**Background**

Electrical cabinets in indoor workshops overheat in summer. Opening them to the room lets in dust. We need an air conditioner that hangs on the outside of a cabinet and cools its air without mixing it with room air. It runs day and night.

**Goals**

- Remove at least 250 W with 35 °C both inside and outside the cabinet.
- Draw at most 250 W from 220 V, 50 Hz.
- Let the user set the cabinet's temperature and read it from the front.
- Whatever catches the room's dust is washed every two weeks. It must come out by hand, without tools, under 10 N, with the unit running.
- A fitter can change any fan with the unit on the cabinet.

**Constraints**

- 3,000 units a year. Factory cost at most €280; tooling at most €80,000.
- At most 330 mm wide, 510 mm high and 180 mm out from the wall; at most 15 kg.
- The cabinets are already cut. Seen from the room, measured from the centre line and the lower bolts:
  - six M6 bolts from inside, 265 mm apart, at heights 0, 171.5 and 404.5 mm
  - opening for warm air, 220 x 105 mm, centred at height 354.5 mm
  - opening for cooled air, 100 x 90 mm, centred 67 mm right, 77 mm up
  - cord hole, 35 mm, 79 mm left, 77 mm up
- The installer seals the wall with 6 mm foam tape, squeezed to 4 mm.
- Cabinet side sealed to IP54. On the room side a 12 mm test finger reaches nothing live or turning.
- Condensate leaves downward through a hose of 12 mm bore.

## Design

## What the limits ask

Inside and outside are equally warm, so a plain heat exchanger moves nothing. Thermoelectric modules return roughly 0.5 W of cooling per watt, so 250 W would take 500 W. A compressor circuit is left. I aim at 300 W of cooling for 210 W of input.

The refrigerant is R-134a, 150 g. Propane would be kinder to the climate, but it burns, and this unit has a relay inside and a cabinet of switchgear behind it.

Hanging is an easy load. At the limits, 15 kg x 9.81 x 90 mm / 404.5 mm gives 33 N of pull on the upper two bolts together. The harder cases are refrigerant pressure (24 bar on the hot side, 12 bar on the cold side), a shaking compressor, and water close to an opening into live equipment.

## Two air streams behind one hole pattern

The wall puts warm air high and cooled air low on the right. The cold box therefore stands low on the right and the compressor beside it on the left.

| Choice | Taken | Rejected, and why |
|---|---|---|
| Evaporator | Lying flat, air blown down through it | Upright behind the outlet: the air could blow drops off the fins straight into the cabinet |
| Inner fan | Above the evaporator | Below it: the motor would sit in cold, wet air |
| Condenser | Flat under the slotted roof | Upright behind the front fan: even at 180 mm depth only about 22 mm stays free before the duct, and the compressor gets air already heated |

Cabinet air enters slots in the back plate, crosses a shallow plenum and falls through a duct. The duct is about 109 x 55 mm inside its liner, or 6,000 mm². At the fan's rated 120 m³/h that is 5.6 m/s.

Room air enters at the front, washes the compressor bay and leaves through the condenser. The roof slots total about 10,400 mm², so 160 m³/h leaves at 4.3 m/s.

Both coils use two staggered rows of 7 mm tube and fins at 2 mm pitch:

- Evaporator: 55 fins x 2 sides x 4,245 mm² = 0.47 m².
- Condenser: 111 x 2 x 3,560 mm² = 0.79 m².

The condenser sheds about 300 + 170 = 470 W. At rated flow that warms the room air by about 9 K.

## Keeping water out of the cabinet

The coil's rear edge hangs at the outlet's upper edge, its underside 4 mm below it. A folded gutter catches the drops there and empties to both sides of the opening. One pan lies under the whole coil on a 45° slope. Its sump rim is 12 mm below the outlet's sill.

The slope also turns the air towards the outlet and leaves room for the thermostat, whose back reaches the plane of the box's front.

The drain ends in a 12 mm stub inside a 20 mm hole in the base, so the hose slips on with 2 mm of room all round its wall. Foam lines the cold box against sweating.

An open hose would join the sealed side to the room. A metre of clear hose and two cable ties must therefore come in the box; the parts list lacks them so far. The fitter ties the hose into a loop 150 mm across, wholly below the base, and fills it with water before slipping the hose on. The loop seals about 120 mm deep, while even 100 Pa from the inner fan would push the water only 10 mm.

## A circuit that can shake

The 4.4 kg compressor stands on four rubber mounts. Discharge and suction tubes hang in long loops, so its sway spreads over their length. That they outlast running day and night isn't shown: the bending stress at their sockets must be worked out for starts, stops and steady running, and checked with strain gauges. The joints are brazed sockets, mostly 6 mm tube in a 6.2 mm bore. A capillary drops the pressure and lets both sides equalise at rest.

Hoop stress in the 6 x 0.5 mm hot-side tubes is 2.4 MPa x 5 / (2 x 0.5) = 12 MPa. In the condenser's 7 x 0.4 mm tube it is 2.4 x 6.2 / 0.8 = 19 MPa, and in the drier's 16 x 0.7 mm shell 2.4 x 14.6 / 1.4 = 25 MPa. Annealed copper yields at some 35 MPa or more.

## Reaching the fans and the filter

The inner fan never stops, so it will wear out first. Screwed to a fixed deck, it would sit under a riveted and sealed hood. Instead it rides on a drawer that slides out at the front, and the drawer's front plate shuts the hood against foam.

The filter stands in a holder on the outside of the cover. Gravity keeps it in, and a lip at its top takes a finger. It weighs about 0.2 N. Even 100 Pa of suction over the 200 x 112 mm window presses it with only 2.2 N.

## Control

A probe at the intake slots feeds a panel thermostat with two digits and four keys. A relay starts compressor and outer fan together. After a stop the controller waits about 3 minutes, so that the compressor does not start against pressure. Only isolated 5 V reaches the panel and the probe. The mains board has its own cover, out of the outer fan's blast.

## Materials and processes at 3,000 a year

The tooling limit decides the casing. A moulded or drawn cover of this size would take a large share of €80,000; a folded one needs no tool of its own. Moulds go only where folding fails.

| Pieces | Material | Process | What it asks |
|---|---|---|---|
| Cover, roof, back plate, filter holder | Steel DC01, 1 to 1.2 mm | Punch, fold, powder coat | Bend radius one thickness, masked threads |
| Base, electrics bracket | Steel DC01 | Laser, fold, weld, coat | Holes clear of bends |
| Air ducts, fan deck, drawer, fan plate, cold box, gutter, coil end plates | Galvanised DX51D, 1 mm | Laser, fold | Corner reliefs, sealed seams |
| Fins | Aluminium 3003 | Stamp, stack | Collars set the pitch |
| Pipework | Copper | Bend, braze | Straight ends 10 mm deep in sockets |
| Drip tray | ABS | Injection mould | Draft; one piece with its spigot, no seam under water |
| Filter frame | PP | Mould over mesh | One direction of draft |
| Thermostat case and cap, board cover | Flame-retardant ABS | Injection mould | Even walls |
| Keys | TPE | Injection mould | A core pin for each plunger |
| Liners and seals | Foam | Die cut | Webs of 3 mm or more |

**Bought:** compressor with starter and overload cutout, both fans, finger guard, drier, capacitor, probe, rubber mounts, grommets, fasteners, and, still to be listed, the drain hose with its ties.

## Order of assembly

1. Weld and coat the chassis and the cover.
2. Lace and braze the coils; braze suction tube, capillary and drier to the evaporator on the bench.
3. Rivet plenum and duct to the back plate; fit gutter, evaporator, condenser and compressor.
4. Braze the last tubes in place, test, evacuate, charge, pinch off and lag.
5. Fit deck, hood and cold box with sealant, then the fan drawer.
6. Fit the power board and wiring, then the fan plate with the outer fan.
7. Slide the cover on slightly high and let it settle onto its seals; screw it on. Hang the holder and drop in the filter.

## Check against the brief

| Target | Verdict |
|---|---|
| 330 x 510 x 180 mm | Met: 293 over the screw heads, 460 high, 164 to the filter's lip, or 168 with tape |
| 15 kg | Met: 13 kg |
| 250 W cooling | To be tested; designed for 300 W |
| 250 W input | To be tested; compressor and fans are rated 170 + 15 + 23 = 208 W, plus the electronics |
| Temperature set and read at the front | To be tested with the controller |
| Filter out by hand, under 10 N | Met: about 0.2 N of weight plus 1 N of friction |
| Fans changed in place | Met: six cover screws and six more free the outer fan on its plate; two more free the inner fan on its drawer, and two the board cover over its plug |
| Wall pattern, cord hole, hose | Met: bolts match; slots 211 x 97 and outlet 91 x 81 lie inside the openings; 29 mm cord boot; 12 mm stub |
| IP54, cabinet side | To be tested with the drain's loop full; missed when it is dry |
| 12 mm finger | Met: holder's holes 8.4 mm across corners, roof slots 5 mm, fan guard gaps 3.8 mm, gap round the drain stub 4 mm |
| Cost and tooling | Not costed; folded sheet and stock fans serve them, while six moulds and the fin die take most of the tooling. Quotes for parts, labour and tools must be added up against €280 and €80,000 before release |

**Weak spots I accept**

- Screw heads stand 3.1 mm proud of the back, leaving 0.9 mm under the squeezed tape.
- The gutter lies close under the rear 35 mm of the coil and slows the air there.
- The rear right compressor nut and the bracket nuts need an open spanner.

One I don't accept: if the condenser clogs, only the compressor's overload cutout can stop it, which doesn't sense pressure. Before release the unit needs a high-pressure switch that stops the compressor before the hot side passes 24 bar. That need is missed: the model has no such switch. Still to be worked out are its setting, a branch on the hot side that the compressor's shaking doesn't tire, its place in the compressor's lead, and a reset that doesn't start the compressor against pressure, since the controller's 3 minutes don't cover a stop by the switch.

Two more stay open:

- The drain is a way out of the sealed side, and only the water in the hose's loop shuts it. A dry spell can empty the loop, so whoever washes the filter looks at it too, and refills it through the hose's free end, lifted just above the loop. Until then the cabinet is open to dust, so the drain needs a valve that shuts without water.
- R-134a has a high warming potential, and some markets restrict it. The buyer has yet to say where the unit will be sold; that decides whether the refrigerant can stay.

design.py (build123d, millimetres) builds the pieces and their assembly, and ends with product, the parts list, where each made piece names the folder of its shop programs. Its other words: bodies: what moves as one, the first standing still; joins: how the copies of a body hold; joints: a tree, each at 0 in the pose drawn; holds_by: the pair that keeps a setting, or hand, or load; flexible: thin and springy; stops: copies that meet at the end of a range; order: each copy with the way it comes from, and how far; show: about six seconds of the product at work; stands: false if it is held, hung or bolted down; mounted: what a wall, door or bench holds; comes_out: pulls right out; in_place: wound, tied or threaded where it sits; yearly: how many are made in a year; spec: the ratings, loads, sizes and flows of such a product; tools: tool points with their payload; harnesses: wires and cables with their ends, holds and runs, cut to length. Part 1 of 3:

FILE: design.py
"""Side-mounted enclosure air conditioner: 300 W of cooling, 220 V, R-134a. The mounting face lies at y = 0."""
from itertools import pairwise
from math import atan2, degrees, pi, radians, sin, sqrt, tan

from build123d import *


# Sheet metal: bends in soft sheet have an inside radius of one thickness
SHEET, HEAVY, SEAM, FLANGE = 1, 1.2, 0.2, 15
M4_HOLE, RIVET_HOLE, SCREW_HOLE, PILOT, GROMMET_HOLE = 4.5, 4.1, 4, 2.7, 9
FLOAT_HOLE, COVER_PLAY = 5.5, 0.6  # room for the scatter of bends and for the powder coat
CLINCH = {4: (5.4, 7.9, 2), 6: (8.7, 11, 4)}  # thread: shank, body, height
SIDES = (-1, 1)

# Cover
WIDTH, DEPTH, HEIGHT, CHAMFER = 287, 153, 460, 15
COVER_SCREWS = [(-8, z) for z in (18, HEIGHT / 2, HEIGHT - 18)]
SLOT, LONG_SLOT, SHORT_SLOT, SLOT_WEB, VENT_PITCH = 5, 49, 31, 5, 10.2
TOP_VENT_Y, TOP_ROWS = -36, 11
AIR_WINDOW = (200, 112)
PLAN = [(-WIDTH / 2, 0), (-WIDTH / 2, CHAMFER - DEPTH), (CHAMFER - WIDTH / 2, -DEPTH),
        (WIDTH / 2 - CHAMFER, -DEPTH), (WIDTH / 2, CHAMFER - DEPTH), (WIDTH / 2, 0)]

# Filter
HOLDER_W, HOLDER_H, HOLDER_D, HOLDER_Z = 222, 128, 6, 303
HEX, HEX_ROWS, HEX_COLUMNS, HEX_BLANK = 7.3, 13, 19, 5
HOOK_SLOT, HOOK_Z, HOOK_DROP, HOOK_THROAT = (2.5, 15), (48, -33), 8, 1.7
FILTER_W, FILTER_H, FILTER_T, FILTER_RIM, FILTER_RIB = 218, HOLDER_H - SHEET, 3.5, 4, 2.5
GRIP_W, GRIP_H, GRIP_REACH, MESH_T = 50, 8, 10, 0.5

# Back plate
BACK_X, BACK_TOP, BACK_FLANGE = WIDTH / 2 - SHEET - COVER_PLAY, HEIGHT - SHEET - COVER_PLAY, 18
BACK_Y, LAP_Y, EDGE_Y = -HEAVY, -HEAVY - SHEET, -HEAVY - SEAM  # its inside, a flange on it, an edge that butts on it
MOUNTS = [(s * 132.5, z) for s in SIDES for z in (21.5, 193, 426)]  # ISO 261 M6, for the cabinet wall
INTAKE_Z, INTAKE_ROWS = 422, 10
OUTLET, OUTLET_AT = (91, 81), (67, 98.5)
BOOT_X, BOOT_Z = -79, 98.5
BOOT_HOLE, BOOT_LENGTH, CORD = 20.4, 20, 6.8  # hole as for an M20 gland, cord H05VV-F 3G0.75
PROBE_X, PROBE_Z, PROBE_D, PROBE_L = 79.5, INTAKE_Z - 8 * VENT_PITCH, 6, 22
PROBE_Y = BACK_Y - sqrt(PROBE_D**2 - SLOT**2) / 2
PROBE_EYE, TIE_X, TIE_SPAN, TIE_NOTCH = (13.5, 10.5), 98.5, 12.4, 3
PLENUM_RIVETS = [(-128.5, 446.5), (128.5, 446.5), (-128.5, 342.5), (128.5, 402)]
DUCT_RIVETS = [(119.5, 337.5), (119.5, 378)]
INNER_RIVETS = [(-6, z) for _, z in DUCT_RIVETS]
HOOD_RIVETS = [(-26, 273), (129.5, 273)]
COLD_X = 63
COIL_SCREWS = [(COLD_X + s * 64, 168.5) for s in SIDES]
BOX_SCREWS = [(x, 52.5) for x, _ in COIL_SCREWS]

# Air ways
BASE_RIM, GUSSET = 25, 100
THIN_FOAM, FOAM, THICK_FOAM, SEAL_W, SPACER, BEAD = 3, 6, 10, 10, (9, 4.3, 2), 4
PLENUM_X, PLENUM_Y, PLENUM_FOOT, PORT_TOP, CASING_TOP = 111, -32, 322, 386, HEIGHT - 5.2
DUCT_LEFT, DUCT_RIGHT, DUCT_Y, DUCT_FOOT, DUCT_TOP, DUCT_LAP = 1, PLENUM_X + SEAM + SHEET, -60, 243, 390, 7
PLATE_X, PLATE_Y, PLATE_RAMP, DECK_Z = 128, -144, 5.3, 180
BOX_LEFT, BOX_RIGHT, BOX_Y, BOX_FOOT, BOX_KNEE = -21, 138, -139, 30, 120
BOX_FLOOR_Y, BOX_REAR, LINING_Y = BOX_Y + BOX_KNEE - BOX_FOOT, BACK_Y - SPACER[2], BACK_Y - THIN_FOAM
DECK_X, EARS, EAR_TOP = (BOX_LEFT - 1.4, BOX_RIGHT + 1.4), (-4, 127.5), DECK_Z + 16  # the drawer passes between the ears
HOOD_LEFT, HOOD_RIGHT, HOOD_Y, HOOD_SLOPE, HOOD_FOOT = DUCT_LEFT - SHEET - 0.4, 124, BOX_Y + 4, 20, 12
HOOD_KNEE, MOUTH_TOP = DUCT_FOOT - (DUCT_Y - HOOD_Y) * tan(radians(HOOD_SLOPE)), DECK_Z + 28.5
PIPE_NOTCH = (28, 36)
TRAY_H, SUMP_H, TRAY_WALL, SPIGOT, SPIGOT_BORE, SPIGOT_L = 95, 9, 1.5, 10, 7, 18
DRAIN_D, HOSE_HOLE, DRAIN = 12, 20, Vector((BOX_LEFT + BOX_RIGHT) / 2, -25)  # a 12 x 16 hose slips on through the base
TRAY_Z, GUTTER_REACH, GUTTER_LIP = BOX_FOOT + SHEET + FOAM, 32, 5
OUTER_FAN, OUTER_FAN_Z = (135, 38, 119.5, 130), 296  # frame, depth, hole pitch, throat
INNER_FAN, FAN_FLANGE = (119, 25, 105, 116), 5  # standard 120 mm fan
FAN_SEAT = Vector((HOOD_LEFT + HOOD_RIGHT) / 2, -68, DECK_Z + 2 * SHEET)
FRONT_SCREWS = [(COLD_X + s * 40, DECK_Z + 10) for s in SIDES]
DRAWER_SCREWS = [(x, DECK_Z + 10) for x in (-10, 132)]
DECK_SCREWS = [(COLD_X + s * 69, y) for s in SIDES for y in (-70, -120)]

# Coils: two staggered rows of 7 mm tube
COIL_TUBE, COIL_WALL, TUBE_PITCH, FIN_EDGE = 7, 0.4, 21, 7.5
ROW_PITCH = TUBE_PITCH * sin(radians(60))
FIN, FIN_PITCH, TUBE_STUB = 0.15, 2, 5
EVAPORATOR, EVAPORATOR_AT = (6, 110), Vector(COLD_X, FAN_SEAT.Y, 153)  # tubes a row, finned length
GUTTER_Z = EVAPORATOR_AT.Z - 20
CONDENSER, CONDENSER_AT = (5, 2 * PLENUM_X), Vector(0, -88, 434)
CONDENSER_FOOT, CONDENSER_SCREWS = 400, [(-23, 408), (-23, 445)]
PLATE_SCREWS = [(s * (PLENUM_X + 8), z) for s in SIDES for _, z in CONDENSER_SCREWS]

# Compressor and pipework
COMPRESSOR_AT, FOOT_PITCH, FOOT_Z, MOUNT_H, MOUNT_GAP = Vector(-82, -92, HEAVY), (84, 72), 15, 22, 1.5
FEET = [(s * FOOT_PITCH[0] / 2, t * FOOT_PITCH[1] / 2) for s in SIDES for t in SIDES]
SUCTION_PORT, DISCHARGE_PORT, CHARGING_PORT, PORT_REACH = Vector(36, 50, 170), Vector(-8, 0, 184), Vector(-22, -20, 158), 20
SHELL_TOP, TANK_R, TANK_FOOT, TANK_TOP, LAGGING = 165, 12.5, 72, 152, 5  # the lagged accumulator has over 5 mm to sway in
TERMINALS, TERMINAL_BLOCK, TERMINAL_COVER, NOTCH = Vector(13, 0, SHELL_TOP), (22, 16, 15), (28, 54), 5
PIPE, PIPE_WALL, PIPE_R, SOCKET, BRAZE_GAP = 6, 0.5, 12, 10, 0.1
RISER_X, DRIER_X, DRIER_Z, DRIER_L = -134, -114, 388, 66
CAPILLARY, CAPILLARY_WALL, CAPILLARY_X, CAPILLARY_R = 2, 0.6, -34, 9  # passes 2.7 g/s at 19 bar
WINDING_R, WINDING_TURNS, WINDING_Z = 12, 11, 300
CHARGING_L, PINCH, REDUCER_HEAD, REDUCER_CHAMFER = 42, 12, 2, 0.4

# Thermostat: z = 0 on the panel, z outward
THERMOSTAT_X, THERMOSTAT_Z = 59.5, 80
PANEL_HOLE = (71, 29)  # the standard opening for panel thermostats
BEZEL_W, BEZEL_H, BEZEL_T, GROOVE, GROOVE_Y = 76, 35, 4.5, (1, 0.4), 12.3
WINDOW, WINDOW_X, WINDOW_T = (41, 18.5), -7.5, 1
KEY, KEY_TRAVEL, KEYS = 5.8, 0.25, [(x, y) for y in (4.4, -4.4) for x in (19.8, 28.6)]
CASE_W, CASE_H, CASE_D, CASE_WALL, FACE_Z = 70.5, 28.5, 12, 1.5, 2.5
CASE_SCREWS = [(s * 32.7, t * 11.7) for s in SIDES for t in SIDES]
BOARD_T, DISPLAY_BOARD, DISPLAY_Z, SWITCH_H = 1.6, (66.8, 24.8), -6, 9
BOARD_RESTS = [(x, s * 11.2) for x in (-26, 26) for s in SIDES]
LINK_X, CLAMP_T, CLAMP_R, CLAMP_PRELOAD = -26, 0.5, 2, 0.6

# Electrics
BRACKET_X, BRACKET_W, BRACKET_Y, BRACKET_Z = -89, 82, BACK_Y - 10, (150, 309)
POWER_BOARD, POWER_Z, STANDOFF = (74, 90), 258, 10
POWER_Y = BRACKET_Y + SHEET - STANDOFF
LID, LID_WALL, PILLAR = (81, 98), 2, 35
LID_H = STANDOFF - SHEET + BOARD_T + PILLAR + LID_WALL
MAINS_SLOTS, SIGNAL_SLOT, LEAD_SLOT = (-13.25, 13.25), 31, (16, 43, 86)  # width, depth and angle of the sides: the leads pass freely
POWER_HOLES, FUSE_PEG = [(s * 32, t * 40) for s in SIDES for t in SIDES], (27, -14.75)
PILLARS, BOARD_SCREWS = POWER_HOLES[::3], POWER_HOLES[1:3]
EARTH_STUDS, CLIP_Z, CLIP_REACH, CLIP_EAR = [(-112, 164), (-118, 192), (-60, 190)], 166, 10, 3.5
CLIP_STUDS, CORD_Y = [(BOOT_X + s * CLIP_REACH, CLIP_Z) for s in SIDES], BRACKET_Y - CORD / 2 - 1.2
BASE_STUD, DECK_STUD = Vector(BACK_X - 2 * HEAVY, -95, 24), Vector(-16.5, -70, DECK_Z + SHEET)
PLATE_STUD, COVER_STUD = Vector(-106, PLATE_Y, 300), Vector(WIDTH / 2 - SHEET, -120, 50)
CAPACITOR_X, CAPACITOR_Z = -98, 211
FAN_GROMMET, PROBE_GROMMET = (HOOD_Y + NOTCH, DECK_Z + 20), (-46, 275)

FORWARD, REARWARD, LEFTWARD, RIGHTWARD, DOWNWARD = Rot(X=90), Rot(X=-90), Rot(Y=-90), Rot(Y=90), Rot(X=180)
ON_BASE, HANGING = (Align.CENTER, Align.CENTER, Align.MIN), (Align.CENTER, Align.CENTER, Align.MAX)


def span(u0, u1, v0, v1):
    return [(u0, v0), (u1, v0), (u1, v1), (u0, v1)]


def square(pitch, u=0, v=0):
    return [(u + s * pitch / 2, v + t * pitch / 2) for s in SIDES for t in SIDES]


def flat(plane, outline, start, t=SHEET):
    """A flat piece of sheet."""
    with BuildPart() as part:
        with BuildSketch(plane.offset(start)):
            Polygon(*outline, align=None)
        extrude(amount=t, dir=plane.z_dir)
    return part.part


def bent(plane, corners, start, end, t=SHEET, closing=(), radius=None):
    """A folded strip, its metal to the left of the corners. Closing legs are wider, to shut a box's seams."""
    r, ways = radius or t, [(Vector(b) - Vector(a)).normalized() for a, b in pairwise(corners)]
    setbacks = [0, *[(r + t if u.cross(v).Z > 0 else r) * tan(radians(u.get_angle(v) / 2)) for u, v in pairwise(ways)], 0]
    legs = []
    for (a, b), way, (before, after) in zip(pairwise(corners), ways, pairwise(setbacks)):
        a, b, left = Vector(a) + way * before, Vector(b) - way * after, Vector(-way.Y, way.X) * t
        legs.append([a, b, b + left, a + left])
    with BuildPart() as part:
        with BuildSketch(plane.offset(start)):
            with BuildLine():
                Line(legs[0][0], legs[0][3])
                for leg in legs:
                    Line(leg[0], leg[1])
                    Line(leg[3], leg[2])
                for (leg, following), way in zip(pairwise(legs), ways):
                    TangentArc(leg[1], following[0], tangent=way)
                    TangentArc(leg[2], following[3], tangent=way)
                Line(legs[-1][1], legs[-1][2])
            make_face()
        extrude(amount=end - start, dir=plane.z_dir)
        for i in closing:
            add(flat(plane, legs[i], start - t + SEAM, end - start + 2 * (t - SEAM)))
    return part.part


def turned(*profile):
    """A half section of (radius, z), revolved."""
    with BuildPart() as part:
        with BuildSketch(Plane.XZ):
            Polygon(*profile, align=None)
        revolve(axis=Axis.Z)
    return part.part


def ring(outside, bore, height):
    return turned(*span(bore / 2, outside / 2, 0, height))


def notch(width):
    """A round-ended notch, open toward -y."""
    with BuildSketch() as outline:
        Circle(width / 2)
        split(bisect_by=Plane.XZ, keep=Keep.BOTTOM)
        Rectangle(width, NOTCH, align=(Align.CENTER, Align.MAX))
    return outline.sketch


def tube(corners, d=PIPE, wall=PIPE_WALL, radius=PIPE_R):
    """A tube bent through its corners."""
    with BuildPart() as part:
        with BuildLine():
            FilletPolyline(corners, radius=radius)
        with BuildSketch(Plane(corners[0], z_dir=Vector(corners[1]) - Vector(corners[0]))):
            Circle(d / 2)
            Circle(d / 2 - wall, mode=Mode.SUBTRACT)
        sweep()
    return part.part


# ---- Casing

def vent_field(rows, first):
    """Slots in rows toward -y: four long ones, then three short and two long ones, in turn."""
    patterns = [[LONG_SLOT] * 4, [SHORT_SLOT, LONG_SLOT] * 2 + [SHORT_SLOT]]
    with BuildSketch() as field:
        for kind, lengths in enumerate(patterns):
            x = -(sum(lengths) + SLOT_WEB * (len(lengths) - 1)) / 2
            for length in lengths:
                with Locations([(x + length / 2, -row * VENT_PITCH) for row in range(rows) if (row + first) % 2 == kind]):
                    SlotOverall(length, SLOT)
                x += length + SLOT_WEB
    return field.sketch


def make_cover():
    with BuildPart() as part:
        add(bent(Plane.XY, PLAN, 0, HEIGHT - SHEET))
        with BuildSketch(Plane.XZ.offset(DEPTH)):
            with Locations((0, HOLDER_Z)):
                Rectangle(*AIR_WINDOW)
                with Locations([(s * (HOLDER_W - SHEET) / 2, z) for s in SIDES for z in HOOK_Z]):
                    Rectangle(*HOOK_SLOT)
            with Locations((THERMOSTAT_X, THERMOSTAT_Z)):
                Rectangle(*PANEL_HOLE)
        extrude(amount=-SHEET, mode=Mode.SUBTRACT)
        with Locations(Plane.YZ), Locations(COVER_SCREWS):
            Hole(FLOAT_HOLE / 2)
    return part.part


def make_cover_top():
    with BuildPart() as part:
        with BuildSketch():
            Polygon(*PLAN, align=None)
            with Locations((0, TOP_VENT_Y)):
                add(vent_field(TOP_ROWS, 0), mode=Mode.SUBTRACT)
        extrude(amount=SHEET)
    return part.part


def make_back_plate():
    with BuildPart() as part:
        add(bent(Plane.XY, [(BACK_X, -BACK_FLANGE), (BACK_X, 0), (-BACK_X, 0), (-BACK_X, -BACK_FLANGE)], 0, BACK_TOP - 2 * HEAVY, HEAVY))
        add(bent(Plane.YZ, [(0, INTAKE_Z), (0, BACK_TOP), (-BACK_FLANGE / 2, BACK_TOP)], 2 * HEAVY - BACK_X, BACK_X - 2 * HEAVY, HEAVY))
        with BuildSketch(Plane.XZ):
            with Locations((0, INTAKE_Z)):
                add(vent_field(INTAKE_ROWS, 1))
            with Locations(OUTLET_AT):
                Rectangle(*OUTLET)
            with Locations((PROBE_X, PROBE_Z)):  # air washes the probe's tip
                Circle(PROBE_EYE[1] / 2)
                Rectangle(*PROBE_EYE, align=(Align.MIN, Align.CENTER))
            with Locations([(TIE_X, PROBE_Z + s * (TIE_SPAN + TIE_NOTCH) / 2) for s in SIDES]):
                Rectangle(TIE_NOTCH, TIE_NOTCH)
            with Locations(PLENUM_RIVETS + DUCT_RIVETS + HOOD_RIVETS):
                SlotOverall(FLOAT_HOLE, RIVET_HOLE)
        extrude(amount=HEAVY, mode=Mode.SUBTRACT)
        for places, d in ((MOUNTS, CLINCH[6][0]), (COIL_SCREWS + BOX_SCREWS, M4_HOLE), ([(BOOT_X, BOOT_Z)], BOOT_HOLE)):
            with Locations(Plane.XZ), Locations(places):
                Hole(d / 2)
        with Locations(Plane.YZ), Locations(COVER_SCREWS):
            Hole(CLINCH[4][0] / 2)
    return part.part


def make_base():  # its sides rise as gussets, each spot welded three times to the back plate's flange
    side, front, fold = BACK_X - HEAVY, 2 * SHEET - DEPTH, 2 * HEAVY
    side_end, front_end, rear = CHAMFER + 2 * SHEET - DEPTH, WIDTH / 2 - CHAMFER - 2 * SHEET, BACK_Y - fold
    with BuildPart() as part:
        add(flat(Plane.XY, [(0, rear), (0, front + fold), (front_end + fold, front + fold), (side - fold, side_end - fold), (side - fold, rear)], 0, HEAVY))
        add(bent(Plane.XZ, [(0, 0), (side, 0), (side, FLANGE)], -rear, -side_end, HEAVY))
        add(flat(Plane.YZ, [(side_end, FLANGE), (rear, FLANGE), (rear, GUSSET), (-BACK_FLANGE, GUSSET)], side - HEAVY, HEAVY))
        add(bent(Plane.YZ, [(front, FLANGE), (front, 0), (BACK_Y, 0), (BACK_Y, BASE_RIM)], 0, front_end - fold, HEAVY))
        with BuildSketch(Plane.YZ.offset(side)), Locations((0, COVER_SCREWS[0][1])):  # clears the cover's nut
            SlotOverall(26, 10)
        extrude(amount=-HEAVY, mode=Mode.SUBTRACT)
        mirror(about=Plane.YZ)
        with Locations(COMPRESSOR_AT), Locations(FEET):
            Hole(2.5)
        with Locations(DRAIN):
            Hole(HOSE_HOLE / 2)
        with Locations(Pos(BASE_STUD) * LEFTWARD):
            Hole(2, HEAVY)
    return part.part


def make_electrics_bracket():
    low, high = BRACKET_Z
    with BuildPart() as part:
        add(bent(Plane.YZ, [(LAP_Y, high + 12), (LAP_Y, high), (BRACKET_Y, high), (BRACKET_Y, low), (LAP_Y, low), (LAP_Y, low - 12)],
                 BRACKET_X - BRACKET_W / 2, BRACKET_X + BRACKET_W / 2))
        with Locations(Plane.XZ):
            with Locations((BRACKET_X, POWER_Z)), Locations(POWER_HOLES):
                Hole(2.1)
            with Locations(EARTH_STUDS + CLIP_STUDS):
                Hole(2)
            with Locations(MOUNTS):  # clears a mounting bolt
                Hole(5)
    return part.part


# ---- Filter

def honeycomb():
    """Hole centres; the middle of the top row stays blank."""
    centres = []
    for row in range(HEX_ROWS):
        count = HEX_COLUMNS + row % 2
        steps = [i - (count - 1) / 2 for i in range(count)]
        centres += [(i * VENT_PITCH, (HEX_ROWS // 2 - row) * VENT_PITCH * sin(radians(60))) for i in steps if row or abs(i) > HEX_BLANK / 2]
    return centres


def make_filter_holder():
    x, z, throat = HOLDER_W / 2, HOLDER_H / 2, HOOK_THROAT
    with BuildPart() as part:
        add(bent(Plane.XY, [(0, -HOLDER_D), (x, -HOLDER_D), (x, 0)], 2 * SHEET - z, z))
        add(bent(Plane.YZ, [(-HOLDER_D, 0), (-HOLDER_D, -z), (0, -z)], 0, x - 2 * SHEET))
        for seat in (centre - HOOK_SLOT[1] / 2 for centre in HOOK_Z):
            add(flat(Plane.YZ, [(0, seat), (throat, seat), (throat, seat - HOOK_DROP), (5, seat - HOOK_DROP), (5, seat + 5.5), (0, seat + 5.5)], x - SHEET))
        mirror(about=Plane.YZ)
        with BuildSketch():
            RegularPolygon(HEX / 2, 6, major_radius=False, rotation=30)
        cell = extrude(amount=2 * HOLDER_D, mode=Mode.PRIVATE)
        with Locations(Plane.XZ), Locations(honeycomb()):
            add(cell, mode=Mode.SUBTRACT)
    return part.part


def make_filter_mesh():
    with BuildPart() as part:
        Box(FILTER_W - FILTER_RIM, FILTER_H - FILTER_RIM, MESH_T, align=ON_BASE)
    return part.part


GRIP = [(FILTER_H / 2, 0), (FILTER_H / 2 + GRIP_H, GRIP_REACH - 3), (FILTER_H / 2 + GRIP_H - 0.2, GRIP_REACH), (FILTER_H / 2 - 1, 2.5)]


def make_filter_frame():
    pane_w, pane_h = (FILTER_W - 2 * FILTER_RIM + FILTER_RIB) / 4, (FILTER_H - 2 * FILTER_RIM + FILTER_RIB) / 3
    with BuildPart() as part:
        with BuildSketch():
            Rectangle(FILTER_W, FILTER_H)
        extrude(amount=FILTER_T, taper=1)
        with BuildSketch(Plane.XY.offset(FILTER_T)), GridLocations(pane_w, pane_h, 4, 3):
            RectangleRounded(pane_w - FILTER_RIB, pane_h - FILTER_RIB, 1.5)
        extrude(amount=-FILTER_T, taper=1, mode=Mode.SUBTRACT)
        add(flat(Plane.YZ, GRIP, -GRIP_W / 2, GRIP_W))
        add(make_filter_mesh(), mode=Mode.SUBTRACT)
    return part.part


# ---- Cabinet air way

def make_plenum():
    x, top, foot, edge = PLENUM_X, CASING_TOP - 2 * SHEET, PLENUM_FOOT + 2 * SHEET, DUCT_LEFT + SHEET
    with BuildPart() as part:
        add(bent(Plane.XY, [(-x - 25, LAP_Y), (-x, LAP_Y), (-x, PLENUM_Y), (edge, PLENUM_Y)], foot, top, closing=[1]))
        add(bent(Plane.XY, [(0, PLENUM_Y), (x, PLENUM_Y), (x, LAP_Y), (x + 25, LAP_Y)], DUCT_TOP + SEAM, top))
        add(bent(Plane.YZ, [(EDGE_Y, CASING_TOP), (PLENUM_Y, CASING_TOP), (PLENUM_Y, PORT_TOP)], 2 * SHEET - x, x - 2 * SHEET, closing=[0]))
        add(bent(Plane.YZ, [(PLENUM_Y, PORT_TOP), (PLENUM_Y, PLENUM_FOOT), (EDGE_Y, PLENUM_FOOT)], 2 * SHEET - x, DUCT_LEFT - SHEET, closing=[1]))
        with BuildSketch(Plane.XZ), Locations(MOUNTS):
            Rectangle(14, 14)
        extrude(amount=-LAP_Y, mode=Mode.SUBTRACT)
        with BuildSketch(Plane.XZ), Locations(INNER_RIVETS):
            SlotOverall(FLOAT_HOLE, RIVET_HOLE)
        extrude(amount=-PLENUM_Y, mode=Mode.SUBTRACT)
        with Locations(Plane.XZ), Locations(PLENUM_RIVETS):
            Hole(RIVET_HOLE / 2)
        with Locations(Plane.YZ), Locations(CONDENSER_SCREWS):
            Hole(PILOT / 2)
    return part.part


def make_duct():
    left, right, root, top, lap = DUCT_LEFT, DUCT_RIGHT, DUCT_Y + 2 * SHEET, DUCT_TOP - 2 * SHEET, PLENUM_Y - SHEET
    flange_foot = HOOD_RIVETS[1][1] + 10
    with BuildPart() as part:
        add(bent(Plane.XY, [(left, lap - 2), (left, DUCT_Y), (right, DUCT_Y), (right, LAP_Y - 2)], DUCT_FOOT + 3 * SHEET, top))
        add(bent(Plane.XY, [(left - FLANGE, lap), (left, lap), (left, root)], PLENUM_FOOT + 2, DUCT_TOP))
        add(bent(Plane.XY, [(right, root), (right, LAP_Y), (right + FLANGE, LAP_Y)], flange_foot, DUCT_TOP))
        add(bent(Plane.YZ, [(PLENUM_Y - SEAM, DUCT_TOP), (DUCT_Y, DUCT_TOP), (DUCT_Y, PLENUM_FOOT)], left + 2 * SHEET, right - 2 * SHEET, closing=[0]))
        # Two walls lap into the hood; the third turns out and covers the hood's greater width
        add(flat(Plane.YZ, span(root, EDGE_Y, DUCT_FOOT - DUCT_LAP, PLENUM_FOOT), left))
        add(flat(Plane.XZ, span(left + 2 * SHEET, right - 2 * SHEET, DUCT_FOOT - DUCT_LAP, PLENUM_FOOT), -DUCT_Y - SHEET))
        add(bent(Plane.XZ, [(right - SHEET, flange_foot - 2), (right - SHEET, DUCT_FOOT), (HOOD_RIGHT, DUCT_FOOT)], -EDGE_Y, -root - SHEET))
        with Locations(Plane.XZ), Locations(DUCT_RIVETS + INNER_RIVETS):
            Hole(RIVET_HOLE / 2)
        with Locations(Plane.YZ.offset(left)), Locations(PROBE_GROMMET):
            Hole(GROMMET_HOLE / 2, SHEET)
    return part.part


def chute(left, right, profile, wall):
    """The sloping second leg of a folded front, and the two side walls, which are folded back from that slope."""
    a, b = (Vector(0, *p) for p in profile[1:3])
    slope = Plane(a, x_dir=(1, 0, 0), z_dir=a - b)
    trough = [(left, 4 * SHEET), (left, 0), (right, 0), (right, 4 * SHEET)]
    with BuildPart() as part:
        add([flat(Plane.YZ, wall, x) for x in (left, right - SHEET)])
        split(bisect_by=Plane(a, z_dir=slope.y_dir).offset(2 * SHEET))
        add(bent(slope, trough, 2 * SHEET - (a - b).length, -2 * SHEET))
    return part.part


def make_fan_hood():  # open in front for the fan drawer
    foot, ear, over_nut = DECK_Z + SHEET, HOOD_RIVETS[0][1] + 7, MOUNTS[1][1] + 9
    left, right, left_tip, right_tip = HOOD_LEFT, HOOD_RIGHT, HOOD_RIVETS[0][0] - 7, HOOD_RIVETS[1][0] + 7
    roof, wall_end = [(DUCT_Y - 0.6, DUCT_FOOT), (HOOD_Y, HOOD_KNEE), (HOOD_Y, MOUTH_TOP)], LAP_Y - 2
    wall = [(wall_end, DUCT_FOOT), *roof[:2], (HOOD_Y, foot + 2 * SHEET), (wall_end, foot + 2 * SHEET)]
    with BuildPart() as part:
        add(chute(left, right, wall, wall))
        add(bent(Plane.YZ, roof, left + 2 * SHEET, right - 2 * SHEET, closing=[1]))
        for flange in ([(left_tip, LAP_Y), (left, LAP_Y), (left, PLENUM_Y)], [(right, PLENUM_Y), (right, LAP_Y), (right_tip, LAP_Y)]):
            add(bent(Plane.XY, flange, over_nut, DUCT_FOOT))
        for side, x in zip(SIDES, (left, right)):
            add(bent(Plane.XZ, [(x + side * HOOD_FOOT, foot + SHEET), (x, foot + SHEET), (x, over_nut - 2)][::side], -EDGE_Y, -HOOD_Y))
        for x0, x1 in ((left_tip, left_tip + 14), (right + SHEET, right_tip)):
            add(flat(Plane.XZ, span(x0, x1, DUCT_FOOT, ear), -BACK_Y))
        with Locations(Plane.XZ), Locations(HOOD_RIVETS):
            Hole(RIVET_HOLE / 2)
        with Locations(DECK_SCREWS):
            Hole(M4_HOLE / 2)
        with BuildSketch(Plane.YZ.offset(left)), Locations(FAN_GROMMET):
            add(notch(GROMMET_HOLE), rotation=-90)
        extrude(amount=SHEET, mode=Mode.SUBTRACT)
    return part.part


def fan_throat():
    """The inner fan's opening, no wider than the fins."""
    with BuildPart() as part, Locations(FAN_SEAT):
        Cylinder(INNER_FAN[3] / 2, 2 * SHEET, align=HANGING)
        Box(EVAPORATOR[1] - 6, INNER_FAN[0], 2 * SHEET, align=HANGING, mode=Mode.INTERSECT)
    return part.part


def make_fan_deck():
    front = BOX_Y + SHEET
    with BuildPart() as part:
        add(flat(Plane.XY, span(*DECK_X, front + 2.5, EDGE_Y), DECK_Z))
        add(flat(Plane.XY, span(EARS[0] + SHEET, EARS[1] - SHEET, BOX_Y, EDGE_Y), DECK_Z))
        for ear in ((BOX_LEFT, EARS[0]), (EARS[1], BOX_RIGHT)):
            add(bent(Plane.YZ, [(front, EAR_TOP), (front, DECK_Z), (EDGE_Y, DECK_Z)], *ear))
        add(fan_throat(), mode=Mode.SUBTRACT)
        with Locations(DECK_SCREWS):
            Hole(M4_HOLE / 2)
        with Locations(DECK_STUD):
            Hole(2)
        with Locations(Plane.XZ), Locations(DRAWER_SCREWS):
            Hole(PILOT / 2)
    return part.part


DRAWER_X = (FAN_SEAT.X - INNER_FAN[0] / 2, FAN_SEAT.X + INNER_FAN[0] / 2)


def make_fan_drawer():  # slides out with the inner fan; its front shuts the hood
    front, floor, top = BOX_Y - SHEET, DECK_Z + SHEET, HOOD_KNEE + 3
    with BuildPart() as part:
        add(bent(Plane.YZ, [(front, top), (front, floor), (FAN_SEAT.Y + INNER_FAN[0] / 2 + 2, floor)], *DRAWER_X))
        add(flat(Plane.XZ, span(DRAWER_SCREWS[0][0] - 6, DRAWER_SCREWS[1][0] + 6, floor + 3 * SHEET, top), -BOX_Y))
        add(fan_throat(), mode=Mode.SUBTRACT)
        with Locations(FAN_SEAT), Locations(square(INNER_FAN[2])):
            Hole(2)
        for places, d in ((DRAWER_SCREWS, M4_HOLE), (FRONT_SCREWS, CLINCH[4][0])):
            with Locations(Plane.XZ), Locations(places):
                Hole(d / 2)
    return part.part


def make_drawer_seal():  # the hood's mouth sinks 2 mm into it
    with BuildPart() as part:
        add(flat(Plane.XY, span(HOOD_LEFT - 3, HOOD_RIGHT + 3, DECK_Z + SHEET, HOOD_KNEE + 3), 0, FOAM))
        add(flat(Plane.XY, span(*DRAWER_X, DECK_Z, MOUTH_TOP + 2), 0, FOAM), mode=Mode.SUBTRACT)
    return part.part


def pipe_notch():
    """Where the evaporator's pipes leave the cold box."""
    return flat(Plane.YZ, span(LINING_Y - PIPE_NOTCH[0], BOX_REAR, *(EVAPORATOR_AT.Z + s * PIPE_NOTCH[1] / 2 for s in SIDES)), 0, SHEET + THIN_FOAM)


def make_cold_box():
    slope, wall_end = [(BOX_Y, BOX_KNEE), (BOX_FLOOR_Y, BOX_FOOT)], BOX_REAR - 3
    wall = [(BOX_Y, DECK_Z), *slope, (wall_end, BOX_FOOT), (wall_end, DECK_Z)]
    low, high = BOX_SCREWS[0][1] - 6, BOX_SCREWS[0][1] + 14
    with BuildPart() as part:
        add(chute(BOX_LEFT, BOX_RIGHT, wall, wall))
        add(bent(Plane.YZ, [(BOX_Y, EAR_TOP), *slope, (BOX_REAR, BOX_FOOT)], BOX_LEFT + 2 * SHEET, BOX_RIGHT - 2 * SHEET, closing=[0, 2]))
        add(flat(Plane.XZ, span(*EARS, DECK_Z, EAR_TOP), -BOX_Y - SHEET), mode=Mode.SUBTRACT)
        add(bent(Plane.XY, [(BOX_SCREWS[0][0] + 7, BOX_REAR), (BOX_LEFT, BOX_REAR), (BOX_LEFT, DRAIN.Y)], low, high))
        add(bent(Plane.XY, [(BOX_RIGHT, DRAIN.Y), (BOX_RIGHT, BOX_REAR), (BOX_SCREWS[1][0] - 7, BOX_REAR)], low, high))
        for x in (BOX_LEFT, BOX_RIGHT - SHEET):
            add([flat(Plane.YZ, span(wall_end, BOX_REAR, *z), x) for z in ((BOX_FOOT, low - 2), (high + 2, DECK_Z))])
        add(Pos(X=BOX_LEFT) * pipe_notch(), mode=Mode.SUBTRACT)
        with Locations(Plane.XZ), Locations(BOX_SCREWS):
            Hole(CLINCH[4][0] / 2, -wall_end)
        with Locations(Plane.XZ), Locations(DRAWER_SCREWS):
            Hole(FLOAT_HOLE / 2)
        with BuildSketch(Plane.XY.offset(BOX_FOOT)), Locations(DRAIN - (0, 1.5)):  # the tray slides back under the flanges
            SlotCenterToCenter(3, SPIGOT + 0.5, rotation=90)
        extrude(amount=SHEET, mode=Mode.SUBTRACT)
    return part.part


def make_box_seal():  # on the back plate; the cold box sinks 1 mm into it, as far as two spacers
    with BuildPart() as part:
        with BuildSketch():
            Polygon(*span(*DECK_X, BOX_FOOT - 2.5, DECK_Z), align=None)
            with Locations((COLD_X, GUTTER_Z)):
                Rectangle(EVAPORATOR[1] + 2 * FLANGE + 1, DECK_Z, align=(Align.CENTER, Align.MIN), mode=Mode.SUBTRACT)
            with Locations((COLD_X, OUTLET_AT[1])):
                Rectangle(EVAPORATOR[1], OUTLET[1] + 1, mode=Mode.SUBTRACT)
            with Locations(BOX_SCREWS):
                Circle(SPACER[0] / 2, mode=Mode.SUBTRACT)
        extrude(amount=THIN_FOAM)
    return part.part


def make_side_liner():
    front, foot, top, knee = BOX_Y + BEAD, BOX_FOOT + SHEET, DECK_Z - BEAD, BOX_KNEE - BEAD + SHEET * sqrt(2)
    return flat(Plane.YZ, [(front, top), (front, knee), (front + knee - foot, foot), (LINING_Y, foot), (LINING_Y, top)], 0, THIN_FOAM)


def make_notched_liner():
    with BuildPart() as part:
        add(make_side_liner())
        add(pipe_notch(), mode=Mode.SUBTRACT)
    return part.part


LINER_LEFT, LINER_W = BOX_LEFT + SHEET + THIN_FOAM, BOX_RIGHT - BOX_LEFT - 2 * (SHEET + THIN_FOAM)
MITRE = tan(radians(45 / 2))
SUMP_Y = BOX_FLOOR_Y + (SHEET + FOAM) * MITRE


def make_front_liner():
    return flat(Plane.XY, span(0, LINER_W, BEAD, DECK_Z - BOX_KNEE - SHEET), 0, THIN_FOAM)


def make_slope_liner():  # under the tray
    return flat(Plane.XY, span(0, LINER_W, FOAM + 4 - round((BOX_KNEE - BOX_FOOT) * sqrt(2)), -FOAM * MITRE), 0, FOAM)


def make_floor_liner():  # under the tray's sump
    with BuildPart() as part:
        add(flat(Plane.XY, span(LINER_LEFT, LINER_LEFT + LINER_W, SUMP_Y, LINING_Y), 0, FOAM))
        with Locations(DRAIN):
            Hole(SPIGOT / 2)
    return part.part


def make_duct_liner():
    return flat(Plane.XY, span(0, DUCT_RIGHT - DUCT_LEFT - 2 * BEAD, 0, DUCT_TOP - DUCT_FOOT - 2 * BEAD), 0, THIN_FOAM)


# The tray lies about its drain, with +x toward the back plate; its rim falls from the front to the sump
TRAY_RIM = [(BOX_Y + SHEET + THIN_FOAM - DRAIN.Y, TRAY_H), (LINING_Y + 0.5 - DRAIN.Y, SUMP_H)]


def tray_form(inset):
    """The pan's outside (inset 0) or inside: drafted walls, and a floor that lies on the slope."""
    (front, _), (rear, _) = TRAY_RIM
    rear, half = rear + (TRAY_H - SUMP_H) * tan(radians(1)), LINER_W / 2 - inset
    with BuildPart() as part:
        with BuildSketch(Plane.XY.offset(TRAY_H)):
            Polygon(*span(front + inset, rear - inset, -half, half), align=None)
        extrude(amount=inset - TRAY_H, taper=1)
        split(bisect_by=Plane((SUMP_Y - DRAIN.Y, 0, 0), z_dir=(1, 0, 1)).offset(inset))
        fillet(part.edges() - part.edges().group_by(Axis.Z)[-1], 2.5 - inset)
    return part.part


def make_drip_tray():  # one pan under the whole evaporator
    with BuildPart() as part:
        add(tray_form(0))
        add(turned((0, 0), (SPIGOT / 2, 0), (SPIGOT / 2 - 0.16, -SPIGOT_L), (0, -SPIGOT_L)))
        add(tray_form(TRAY_WALL), mode=Mode.SUBTRACT)
        add(flat(Plane.XZ, [*TRAY_RIM, (DEPTH, SUMP_H), (DEPTH, TRAY_H)], -LINER_W, 2 * LINER_W), mode=Mode.SUBTRACT)
        add(turned((0, TRAY_WALL), (SPIGOT_BORE / 2 - 0.2, TRAY_WALL), (SPIGOT_BORE / 2, -SPIGOT_L), (0, -SPIGOT_L)), mode=Mode.SUBTRACT)
    return part.part


def make_drip_strip():  # a gutter over the outlet, which empties to both sides of it
    root, fall = Vector(BACK_Y, GUTTER_Z), Vector(-1, -tan(radians(12)))
    low, half = root + fall * GUTTER_REACH, EVAPORATOR[1] / 2 - 1
    with BuildPart() as part:
        add(bent(Plane.YZ, [root + fall * 10, root, root + (0, FLANGE)], COLD_X - half, COLD_X + half))
        add(bent(Plane.YZ, [low + (-GUTTER_LIP, GUTTER_LIP), low, root + fall * THIN_FOAM], DRAIN.X - LINER_W / 2 + 7, DRAIN.X + LINER_W / 2 - 7))
        with BuildSketch(Plane.XZ.offset(-BACK_Y)):  # the coil's screws clamp its two ears to the back plate
            Polygon(*span(COLD_X - half - FLANGE, COLD_X + half + FLANGE, GUTTER_Z + 4 * SHEET, DECK_Z - BEAD), align=None)
            Polygon(*span(COLD_X - half, COLD_X + half, GUTTER_Z + FLANGE, DECK_Z), align=None, mode=Mode.SUBTRACT)
            with Locations(COIL_SCREWS):
                Circle(FLOAT_HOLE / 2, mode=Mode.SUBTRACT)
        extrude(amount=SHEET)
    return part.part


def make_drain_tube():  # a recessed stub for the installer's hose; its upper end bears on the cold box
    return ring(DRAIN_D, SPIGOT, BOX_FOOT)


def route(start, *moves):
    """The corners of a pipe or seam; each move names the coordinates that change."""
    corners = [dict(zip("xyz", start))]
    for move in moves:
        corners.append(corners[-1] | move)
    return [tuple(corner.values()) for corner in corners]


def seams():
    """Where sealant parts cabinet air from room air."""
    r = BEAD / 2
    rear, left, right, top, deck = BACK_Y - r, HOOD_LEFT + r, DUCT_RIGHT - r, CASING_TOP - r, DECK_Z + SHEET
    far, floor, port, box_sides = r - PLENUM_X, PLENUM_FOOT + r, PLENUM_Y - SHEET, (BOX_LEFT + r, BOX_RIGHT - r)
    return [
        route((left, rear, deck), {"z": floor}, {"x": far}, {"z": top}, {"x": right}, {"z": DUCT_FOOT}, {"x": HOOD_RIGHT - r}, {"z": deck}),  # back plate
        *[route((x, rear, z), {"y": PLENUM_Y + r}) for x, z in ((far, floor), (far, top), (-far, top))],  # plenum
        route((left, rear, floor), {"y": port}, {"z": DUCT_TOP - SHEET}, {"x": right}),  # plenum to duct
        *[route((x, y, DUCT_TOP - SHEET), {"y": DUCT_Y + r}) for x, y in ((left, port), (right, rear))],  # duct
        route((left, DUCT_Y + 1.5, DUCT_FOOT + r), {"z": DUCT_FOOT}),
        route((right, DUCT_Y + 1.5, DUCT_FOOT + r), {"z": DUCT_FOOT}, {"x": HOOD_RIGHT - r}),
        route((left, rear, DUCT_FOOT - SHEET), {"y": DUCT_Y - SHEET}, {"x": HOOD_RIGHT - r}, {"y": rear}),  # duct to hood
        *[route((x, HOOD_Y + BEAD, HOOD_KNEE - SHEET), {"z": HOOD_KNEE}) for x in (left, HOOD_RIGHT - r)],  # hood
        *[route((x, rear, DECK_Z + r), {"y": HOOD_Y + BEAD}) for x in (HOOD_LEFT, HOOD_RIGHT)],  # hood to deck
        [(x, y, DECK_Z - r) for x, y in span(*box_sides, BOX_Y + r, rear) + [(box_sides[0], BOX_Y + r)]],  # deck to cold box
        *[route((x, BOX_Y + r, DECK_Z - r), {"z": BOX_KNEE - SHEET}) for x in box_sides],  # cold box
    ]


def make_sealant():  # beads drawn square
    with BuildPart() as part:
        for a, b in (map(Vector, ends) for seam in seams() for ends in pairwise(seam)):
            with Locations((a + b) / 2):
                Box(*(abs(length) + BEAD for length in b - a))
        add([make_plenum(), make_duct(), make_fan_hood(), make_fan_deck(), make_cold_box()], mode=Mode.SUBTRACT)
        with Locations(EVAPORATOR_AT):
            add([make_evaporator_left_plate(), make_evaporator_right_plate()], mode=Mode.SUBTRACT)
    return part.part


# ---- Room air way

def make_fan_plate():  # its top folds down as a ramp for the cover's seal
    x, front, knee, crest, foot = PLATE_X, PLATE_Y - SHEET, DECK_Z + 23, CASING_TOP + 0.6, BOX_Y - 2 * SHEET
    with BuildPart() as part:
        add(bent(Plane.YZ, [(front - PLATE_RAMP, crest - PLATE_RAMP), (front, crest), (front, knee + 2)], 2 * SHEET - x, x - 2 * SHEET))
        add(bent(Plane.YZ, [(front, knee + 6), (front, knee), (foot, knee - 6), (foot, DECK_Z + 3)], FRONT_SCREWS[0][0] - 10, FRONT_SCREWS[1][0] + 10))
        add(bent(Plane.XY, [(-x, front + 12), (-x, front), (x, front), (x, front + 12)], HOOD_KNEE + 5, CONDENSER_FOOT - 2))
        for places, d in (([(0, OUTER_FAN_Z)], OUTER_FAN[3]), (square(OUTER_FAN[2], 0, OUTER_FAN_Z), M4_HOLE), (FRONT_SCREWS, FLOAT_HOLE),
                          (PLATE_SCREWS, SCREW_HOLE), ([(CAPACITOR_X, CAPACITOR_Z)], PILOT), ([(PLATE_STUD.X, PLATE_STUD.Z)], 4)):
            with Locations(Plane.XZ), Locations(places):
                Hole(d / 2)
    return part.part


def foam_frame(width, height, t):
    with BuildPart() as part:
        with BuildSketch():
            Rectangle(width + 2 * SEAL_W, height + 2 * SEAL_W)
            Rectangle(width, height, mode=Mode.SUBTRACT)
        extrude(amount=t)
    return part.part


def make_intake_seal():  # soft polyurethane, squeezed 30% by the cover
    return foam_frame(HOLDER_W + 6, OUTER_FAN[0] + 5, THICK_FOAM)


def make_exhaust_seal():  # soft polyurethane, squeezed 30% by the cover
    return foam_frame(2 * PLENUM_X + 4, PLENUM_Y - PLATE_Y, FOAM)


# ---- Refrigerant circuit

def tube_holes(coil):
    """(y, z) of a coil's tubes as the refrigerant passes them in the condenser, and in reverse in the evaporator: forward along the upper row, back along the lower."""
    upper = [((coil[0] / 2 - 0.25 - i) * TUBE_PITCH, ROW_PITCH / 2) for i in range(coil[0])]
    return upper + [(-y, -z) for y, z in upper]


def fin_size(coil):
    return (coil[0] - 0.5) * TUBE_PITCH + 2 * FIN_EDGE, 2 * ROW_PITCH


def fin_pack(coil):
    """Fins stacked along z, each one's collars reaching the next."""
    count = coil[1] // FIN_PITCH
    with BuildPart() as part:
        with Locations([(0, 0, i * FIN_PITCH) for i in range(count)]):
            Box(*fin_size(coil), FIN, align=ON_BASE)
        with Locations(tube_holes(coil)):
            Cylinder(COIL_TUBE / 2 + FIN, (count - 1) * FIN_PITCH + FIN, align=ON_BASE)
            Hole(COIL_TUBE / 2)
    return part.part


def make_evaporator_fins():
    return fin_pack(EVAPORATOR)


def make_condenser_fins():
    return fin_pack(CONDENSER)


def u_tube(d, wall, leg):
    """Both mouths at x = 0, the bend toward +x."""
    r = TUBE_PITCH / 2
    with BuildPart() as part:
        with BuildLine():
            Line((0, -r), (leg, -r))
            ThreePointArc((leg, -r), (leg + r, 0), (leg, r))
            Line((leg, r), (0, r))
        with BuildSketch(Plane.YZ), Locations((-r, 0)):
            Circle(d / 2)
            Circle(d / 2 - wall, mode=Mode.SUBTRACT)
        sweep()
    return part.part


HAIRPIN_EXTRA, BEND_LEG = TUBE_STUB + 2 * SHEET + 0.5, SOCKET + 2


def make_evaporator_hairpin():  # inner grooves left out
    return u_tube(COIL_TUBE, COIL_WALL, EVAPORATOR[1] + HAIRPIN_EXTRA)


def make_condenser_hairpin():  # inner grooves left out
    return u_tube(COIL_TUBE, COIL_WALL, CONDENSER[1] + HAIRPIN_EXTRA)


def make_return_bend():  # slips into plain hairpin ends in place of belled ones
    return u_tube(PIPE, PIPE_WALL, BEND_LEG)


def mouths(coil, at):
    return [at + (-coil[1] / 2 - SHEET - TUBE_STUB, y, z) for y, z in tube_holes(coil)]


def u_places(ends):
    """A place for a U tube on each pair of mouths."""
    return [Pos((a + b) / 2) * Rot(X=degrees(atan2((b - a).Z, (b - a).Y))) for a, b in zip(ends[::2], ends[1::2])]


EVAPORATOR_MOUTHS, CONDENSER_MOUTHS = mouths(EVAPORATOR, EVAPORATOR_AT), mouths(CONDENSER, CONDENSER_AT)


def make_evaporator_right_plate():
    x, rear, top = EVAPORATOR[1] / 2, LAP_Y - EVAPORATOR_AT.Y, DECK_Z - EVAPORATOR_AT.Z
    front = BOX_Y + SHEET + THIN_FOAM - EVAPORATOR_AT.Y
    with BuildPart() as part:
        add(bent(Plane.XY, [(x + FLANGE, rear), (x, rear), (x, front)], -19, top - 2 * SHEET))
        add(bent(Plane.XZ, [(x + FLANGE + 3, top), (x, top), (x, 0)], 2 * SHEET - rear, -front))
        with Locations(Plane.YZ), Locations(tube_holes(EVAPORATOR)):
            Hole(COIL_TUBE / 2)
        with Locations(-EVAPORATOR_AT):
            with Locations(DECK_SCREWS):
                Hole(PILOT / 2, DECK_Z)
            with Locations(Plane.XZ), Locations(COIL_SCREWS):
                Hole(CLINCH[4][0] / 2)
    return part.part


def make_evaporator_left_plate():
    return make_evaporator_right_plate().mirror(Plane.YZ)


def make_condenser_right_plate():
    x, front, rear = PLENUM_X, PLATE_Y - CONDENSER_AT.Y, -12 - CONDENSER_AT.Y
    foot, top = CONDENSER_FOOT - CONDENSER_AT.Z, CASING_TOP - CONDENSER_AT.Z
    with BuildPart() as part:
        add(bent(Plane.XY, [(x, rear), (x, front), (x + FLANGE, front)], foot, top - 2 * SHEET))
        add(bent(Plane.XZ, [(x + FLANGE, top), (x, top), (x, 0)], -rear, -front - 2 * SHEET))
        with Locations(Plane.YZ), Locations(tube_holes(CONDENSER)):
            Hole(COIL_TUBE / 2)
        with Locations(-CONDENSER_AT):
            with Locations(Plane.YZ), Locations(CONDENSER_SCREWS):
                Hole(SCREW_HOLE / 2)
            with Locations(Plane.XZ), Locations(PLATE_SCREWS):
                Hole(PILOT / 2, DEPTH)
    return part.part


def make_condenser_left_plate():
    return make_condenser_right_plate().mirror(Plane.YZ)


# Hanging loops take up the compressor's shaking
SEATED, IN_PORT = Vector(SOCKET, 0, 0), COMPRESSOR_AT + (SOCKET - PORT_REACH, 0, 0)
HOT_GAS, LIQUID, VAPOUR, FEED = CONDENSER_MOUTHS[0], CONDENSER_MOUTHS[-1], EVAPORATOR_MOUTHS[0], EVAPORATOR_MOUTHS[-1]
DISCHARGE_ROUTE = route(IN_PORT + DISCHARGE_PORT, {"x": RISER_X}, {"y": -74, "z": 75}, {"y": -112}, {"z": 345},
                        {"y": HOT_GAS.Y}, {"z": HOT_GAS.Z}, {"x": HOT_GAS.X + SOCKET})
LIQUID_ROUTE = route(LIQUID + SEATED, {"x": RISER_X}, {"z": DRIER_Z}, {"x": DRIER_X + SOCKET})
SUCTION_END = COMPRESSOR_AT + SUCTION_PORT
SUCTION_ROUTE = route(VAPOUR + SEATED, {"x": -36}, {"z": 55}, {"x": -124, "y": SUCTION_END.Y}, {"z": SUCTION_END.Z})
LINK_ROUTE = route(Vector(SUCTION_ROUTE[-1]) - (0, 0, SOCKET), {"z": SUCTION_END.Z + PIPE_R + 1}, {"x": SUCTION_END.X}, {"z": SUCTION_END.Z - SOCKET})
CAPILLARY_IN = route((DRIER_X + DRIER_L - SOCKET, LIQUID.Y, DRIER_Z), {"x": CAPILLARY_X}, {"z": WINDING_Z})
CAPILLARY_OUT = route((CAPILLARY_X, FEED.Y, WINDING_Z), {"z": FEED.Z}, {"x": FEED.X + SOCKET + 2})
WINDING_PITCH = (FEED.Y - LIQUID.Y) / WINDING_TURNS


def make_discharge_tube():
    return tube(DISCHARGE_ROUTE)


def make_liquid_tube():
    return tube(LIQUID_ROUTE)


def make_suction_tube():
    return tube(SUCTION_ROUTE)


def make_suction_link():  # slips over the suction tube and the accumulator's stub
    return tube(LINK_ROUTE, COIL_TUBE, COIL_WALL)


def make_capillary():
    with BuildPart() as turn:
        with BuildLine():
            Helix(WINDING_PITCH, WINDING_PITCH, WINDING_R, lefthand=True)
        with BuildSketch(Plane.XZ), Locations((WINDING_R, 0)):
            Circle(CAPILLARY / 2)
            Circle(CAPILLARY / 2 - CAPILLARY_WALL, mode=Mode.SUBTRACT)
        sweep(is_frenet=True)
    with BuildPart() as part:
        with Locations(Plane((CAPILLARY_X + WINDING_R, LIQUID.Y, WINDING_Z), x_dir=(-1, 0, 0), z_dir=(0, 1, 0))):
            with Locations([(0, 0, i * WINDING_PITCH) for i in range(WINDING_TURNS)]):
                add(turn.part)
        add([tube(corners, CAPILLARY, CAPILLARY_WALL, CAPILLARY_R) for corners in (CAPILLARY_IN, CAPILLARY_OUT)])
    return part.part

def make_reducer():  # takes the capillary into the evaporator
    bore, r, head = (CAPILLARY + BRAZE_GAP) / 2, PIPE / 2, COIL_TUBE / 2
    return turned((bore, -REDUCER_HEAD), (head, -REDUCER_HEAD), (head, 0), (r, 0), (r, SOCKET - REDUCER_CHAMFER), (r - REDUCER_CHAMFER, SOCKET), (bore, SOCKET))


def make_charging_tube():  # pinched and brazed shut after charging
    shut = CHARGING_L - PINCH
    neck, width = shut - 1.2 * PIPE, pi * (PIPE - PIPE_WALL) / 2 + PIPE_WALL
    with BuildPart() as part:
        with BuildSketch(Plane.XY.offset(neck)):
            Circle(PIPE / 2)
        with BuildSketch(Plane.XY.offset(shut)) as pinch:
            Rectangle(2 * PIPE_WALL, width)
        loft()
        extrude(pinch.sketch, PINCH)
        add(ring(PIPE, PIPE - 2 * PIPE_WALL, neck))
    return part.part


# ---- Thermostat and boards

def case_room():
    with BuildPart() as part:
        with BuildSketch(Plane.XY.offset(-CASE_D)):
            Rectangle(CASE_W - 2 * CASE_WALL + 0.2, CASE_H - 2 * CASE_WALL + 0.2)
        extrude(amount=CASE_D + FACE_Z, taper=0.6)
        fillet(part.edges().group_by(Axis.Z)[-1], 0.6)
    return part.part


def make_thermostat_case():
    with BuildPart() as part:
        with BuildSketch():
            Rectangle(BEZEL_W, BEZEL_H)
        extrude(amount=BEZEL_T, taper=2)
        fillet(part.edges().filter_by(Axis.X).group_by(Axis.Z)[-1], 4)
        for y, length in ((GROOVE_Y, BEZEL_W), (-GROOVE_Y, (BEZEL_W + WINDOW[0]) / 2 + WINDOW_X)):
            with Locations((-BEZEL_W / 2, y, BEZEL_T)):
                Box(length, *GROOVE, align=(Align.MIN, Align.CENTER, Align.MAX), mode=Mode.SUBTRACT)
        with BuildSketch():  # sleeve, bosses and board rests
            Rectangle(CASE_W, CASE_H)
        extrude(amount=-CASE_D, taper=0.6)
        add(case_room(), mode=Mode.SUBTRACT)
        with Locations(CASE_SCREWS):
            add(turned((0, FACE_Z), (2.35, FACE_Z), (2.2, -CASE_D), (0, -CASE_D)))
            add(turned((0, -CASE_D), (0.9, -CASE_D), (0.8, 8.5 - CASE_D), (0, 8.5 - CASE_D)), mode=Mode.SUBTRACT)
        with BuildSketch(Plane.XY.offset(FACE_Z)), Locations(BOARD_RESTS):
            Rectangle(1.4, 3.6)
        extrude(amount=DISPLAY_Z - FACE_Z, taper=0.6)
        with BuildSketch(Plane.XY.offset(FACE_Z)):
            with Locations((WINDOW_X, 0)):
                Rectangle(WINDOW[0] - 2.5, WINDOW[1] - 2.5)
            with Locations(KEYS):
                RectangleRounded(KEY + 0.8, KEY + 0.8, 1.6)
        extrude(amount=BEZEL_T, mode=Mode.SUBTRACT)
        with Locations((WINDOW_X, 0, BEZEL_T)):
            Box(WINDOW[0] + 0.4, WINDOW[1] + 0.4, WINDOW_T, align=HANGING, mode=Mode.SUBTRACT)
    return part.part


def make_thermostat_cap():
    with BuildPart() as part:
        with BuildSketch():
            RectangleRounded(CASE_W - 0.3, CASE_H - 0.3, 1)
            with Locations(CASE_SCREWS):
                Circle(1.2, mode=Mode.SUBTRACT)
            with Locations((LINK_X, 0)):
                RectangleRounded(9, 14, 1, mode=Mode.SUBTRACT)
        extrude(amount=-CASE_WALL)
        with BuildSketch(), Locations(BOARD_RESTS):
            Rectangle(4, 1.4)
        extrude(amount=CASE_D + DISPLAY_Z - BOARD_T, taper=1)
    return part.part


def make_thermostat_clamp():  # a leaf spring, drawn free, whose toe presses behind the panel
    x, foot, toe = BEZEL_W / 2, -CASE_D - CASE_WALL - CLAMP_T, CLAMP_PRELOAD - SHEET - CLAMP_T
    with BuildPart() as part:
        add(bent(Plane.XZ, [(x - 9, foot), (x, foot), (x, toe - 2.5), (x + 12, toe)], -15.5, 15.5, CLAMP_T, radius=CLAMP_R))
        with Locations(CASE_SCREWS):
            Hole(1.2)
    return part.part


def make_window():
    with BuildPart() as part:
        Box(*WINDOW, WINDOW_T, align=ON_BASE)
    return part.part


KEY_FLANGE, KEY_PLAY, KEY_STRETCH, PLUNGER = 1.5, 0.5, 0.25, 2.5
KEY_SEAT = DISPLAY_Z + SWITCH_H - FACE_Z + KEY_PLAY


def make_key():
    with BuildPart() as part:
        with BuildSketch():
            RectangleRounded(KEY, KEY, 1.2)
        extrude(amount=3.4)
        fillet(part.edges().group_by(Axis.Z)[-1], 0.5)
        Box(KEY, KEY + 2, KEY_FLANGE, align=HANGING)
        add(turned(*span(0, (PLUNGER - KEY_STRETCH) / 2, -KEY_FLANGE, KEY_SEAT)), mode=Mode.SUBTRACT)
    return part.part
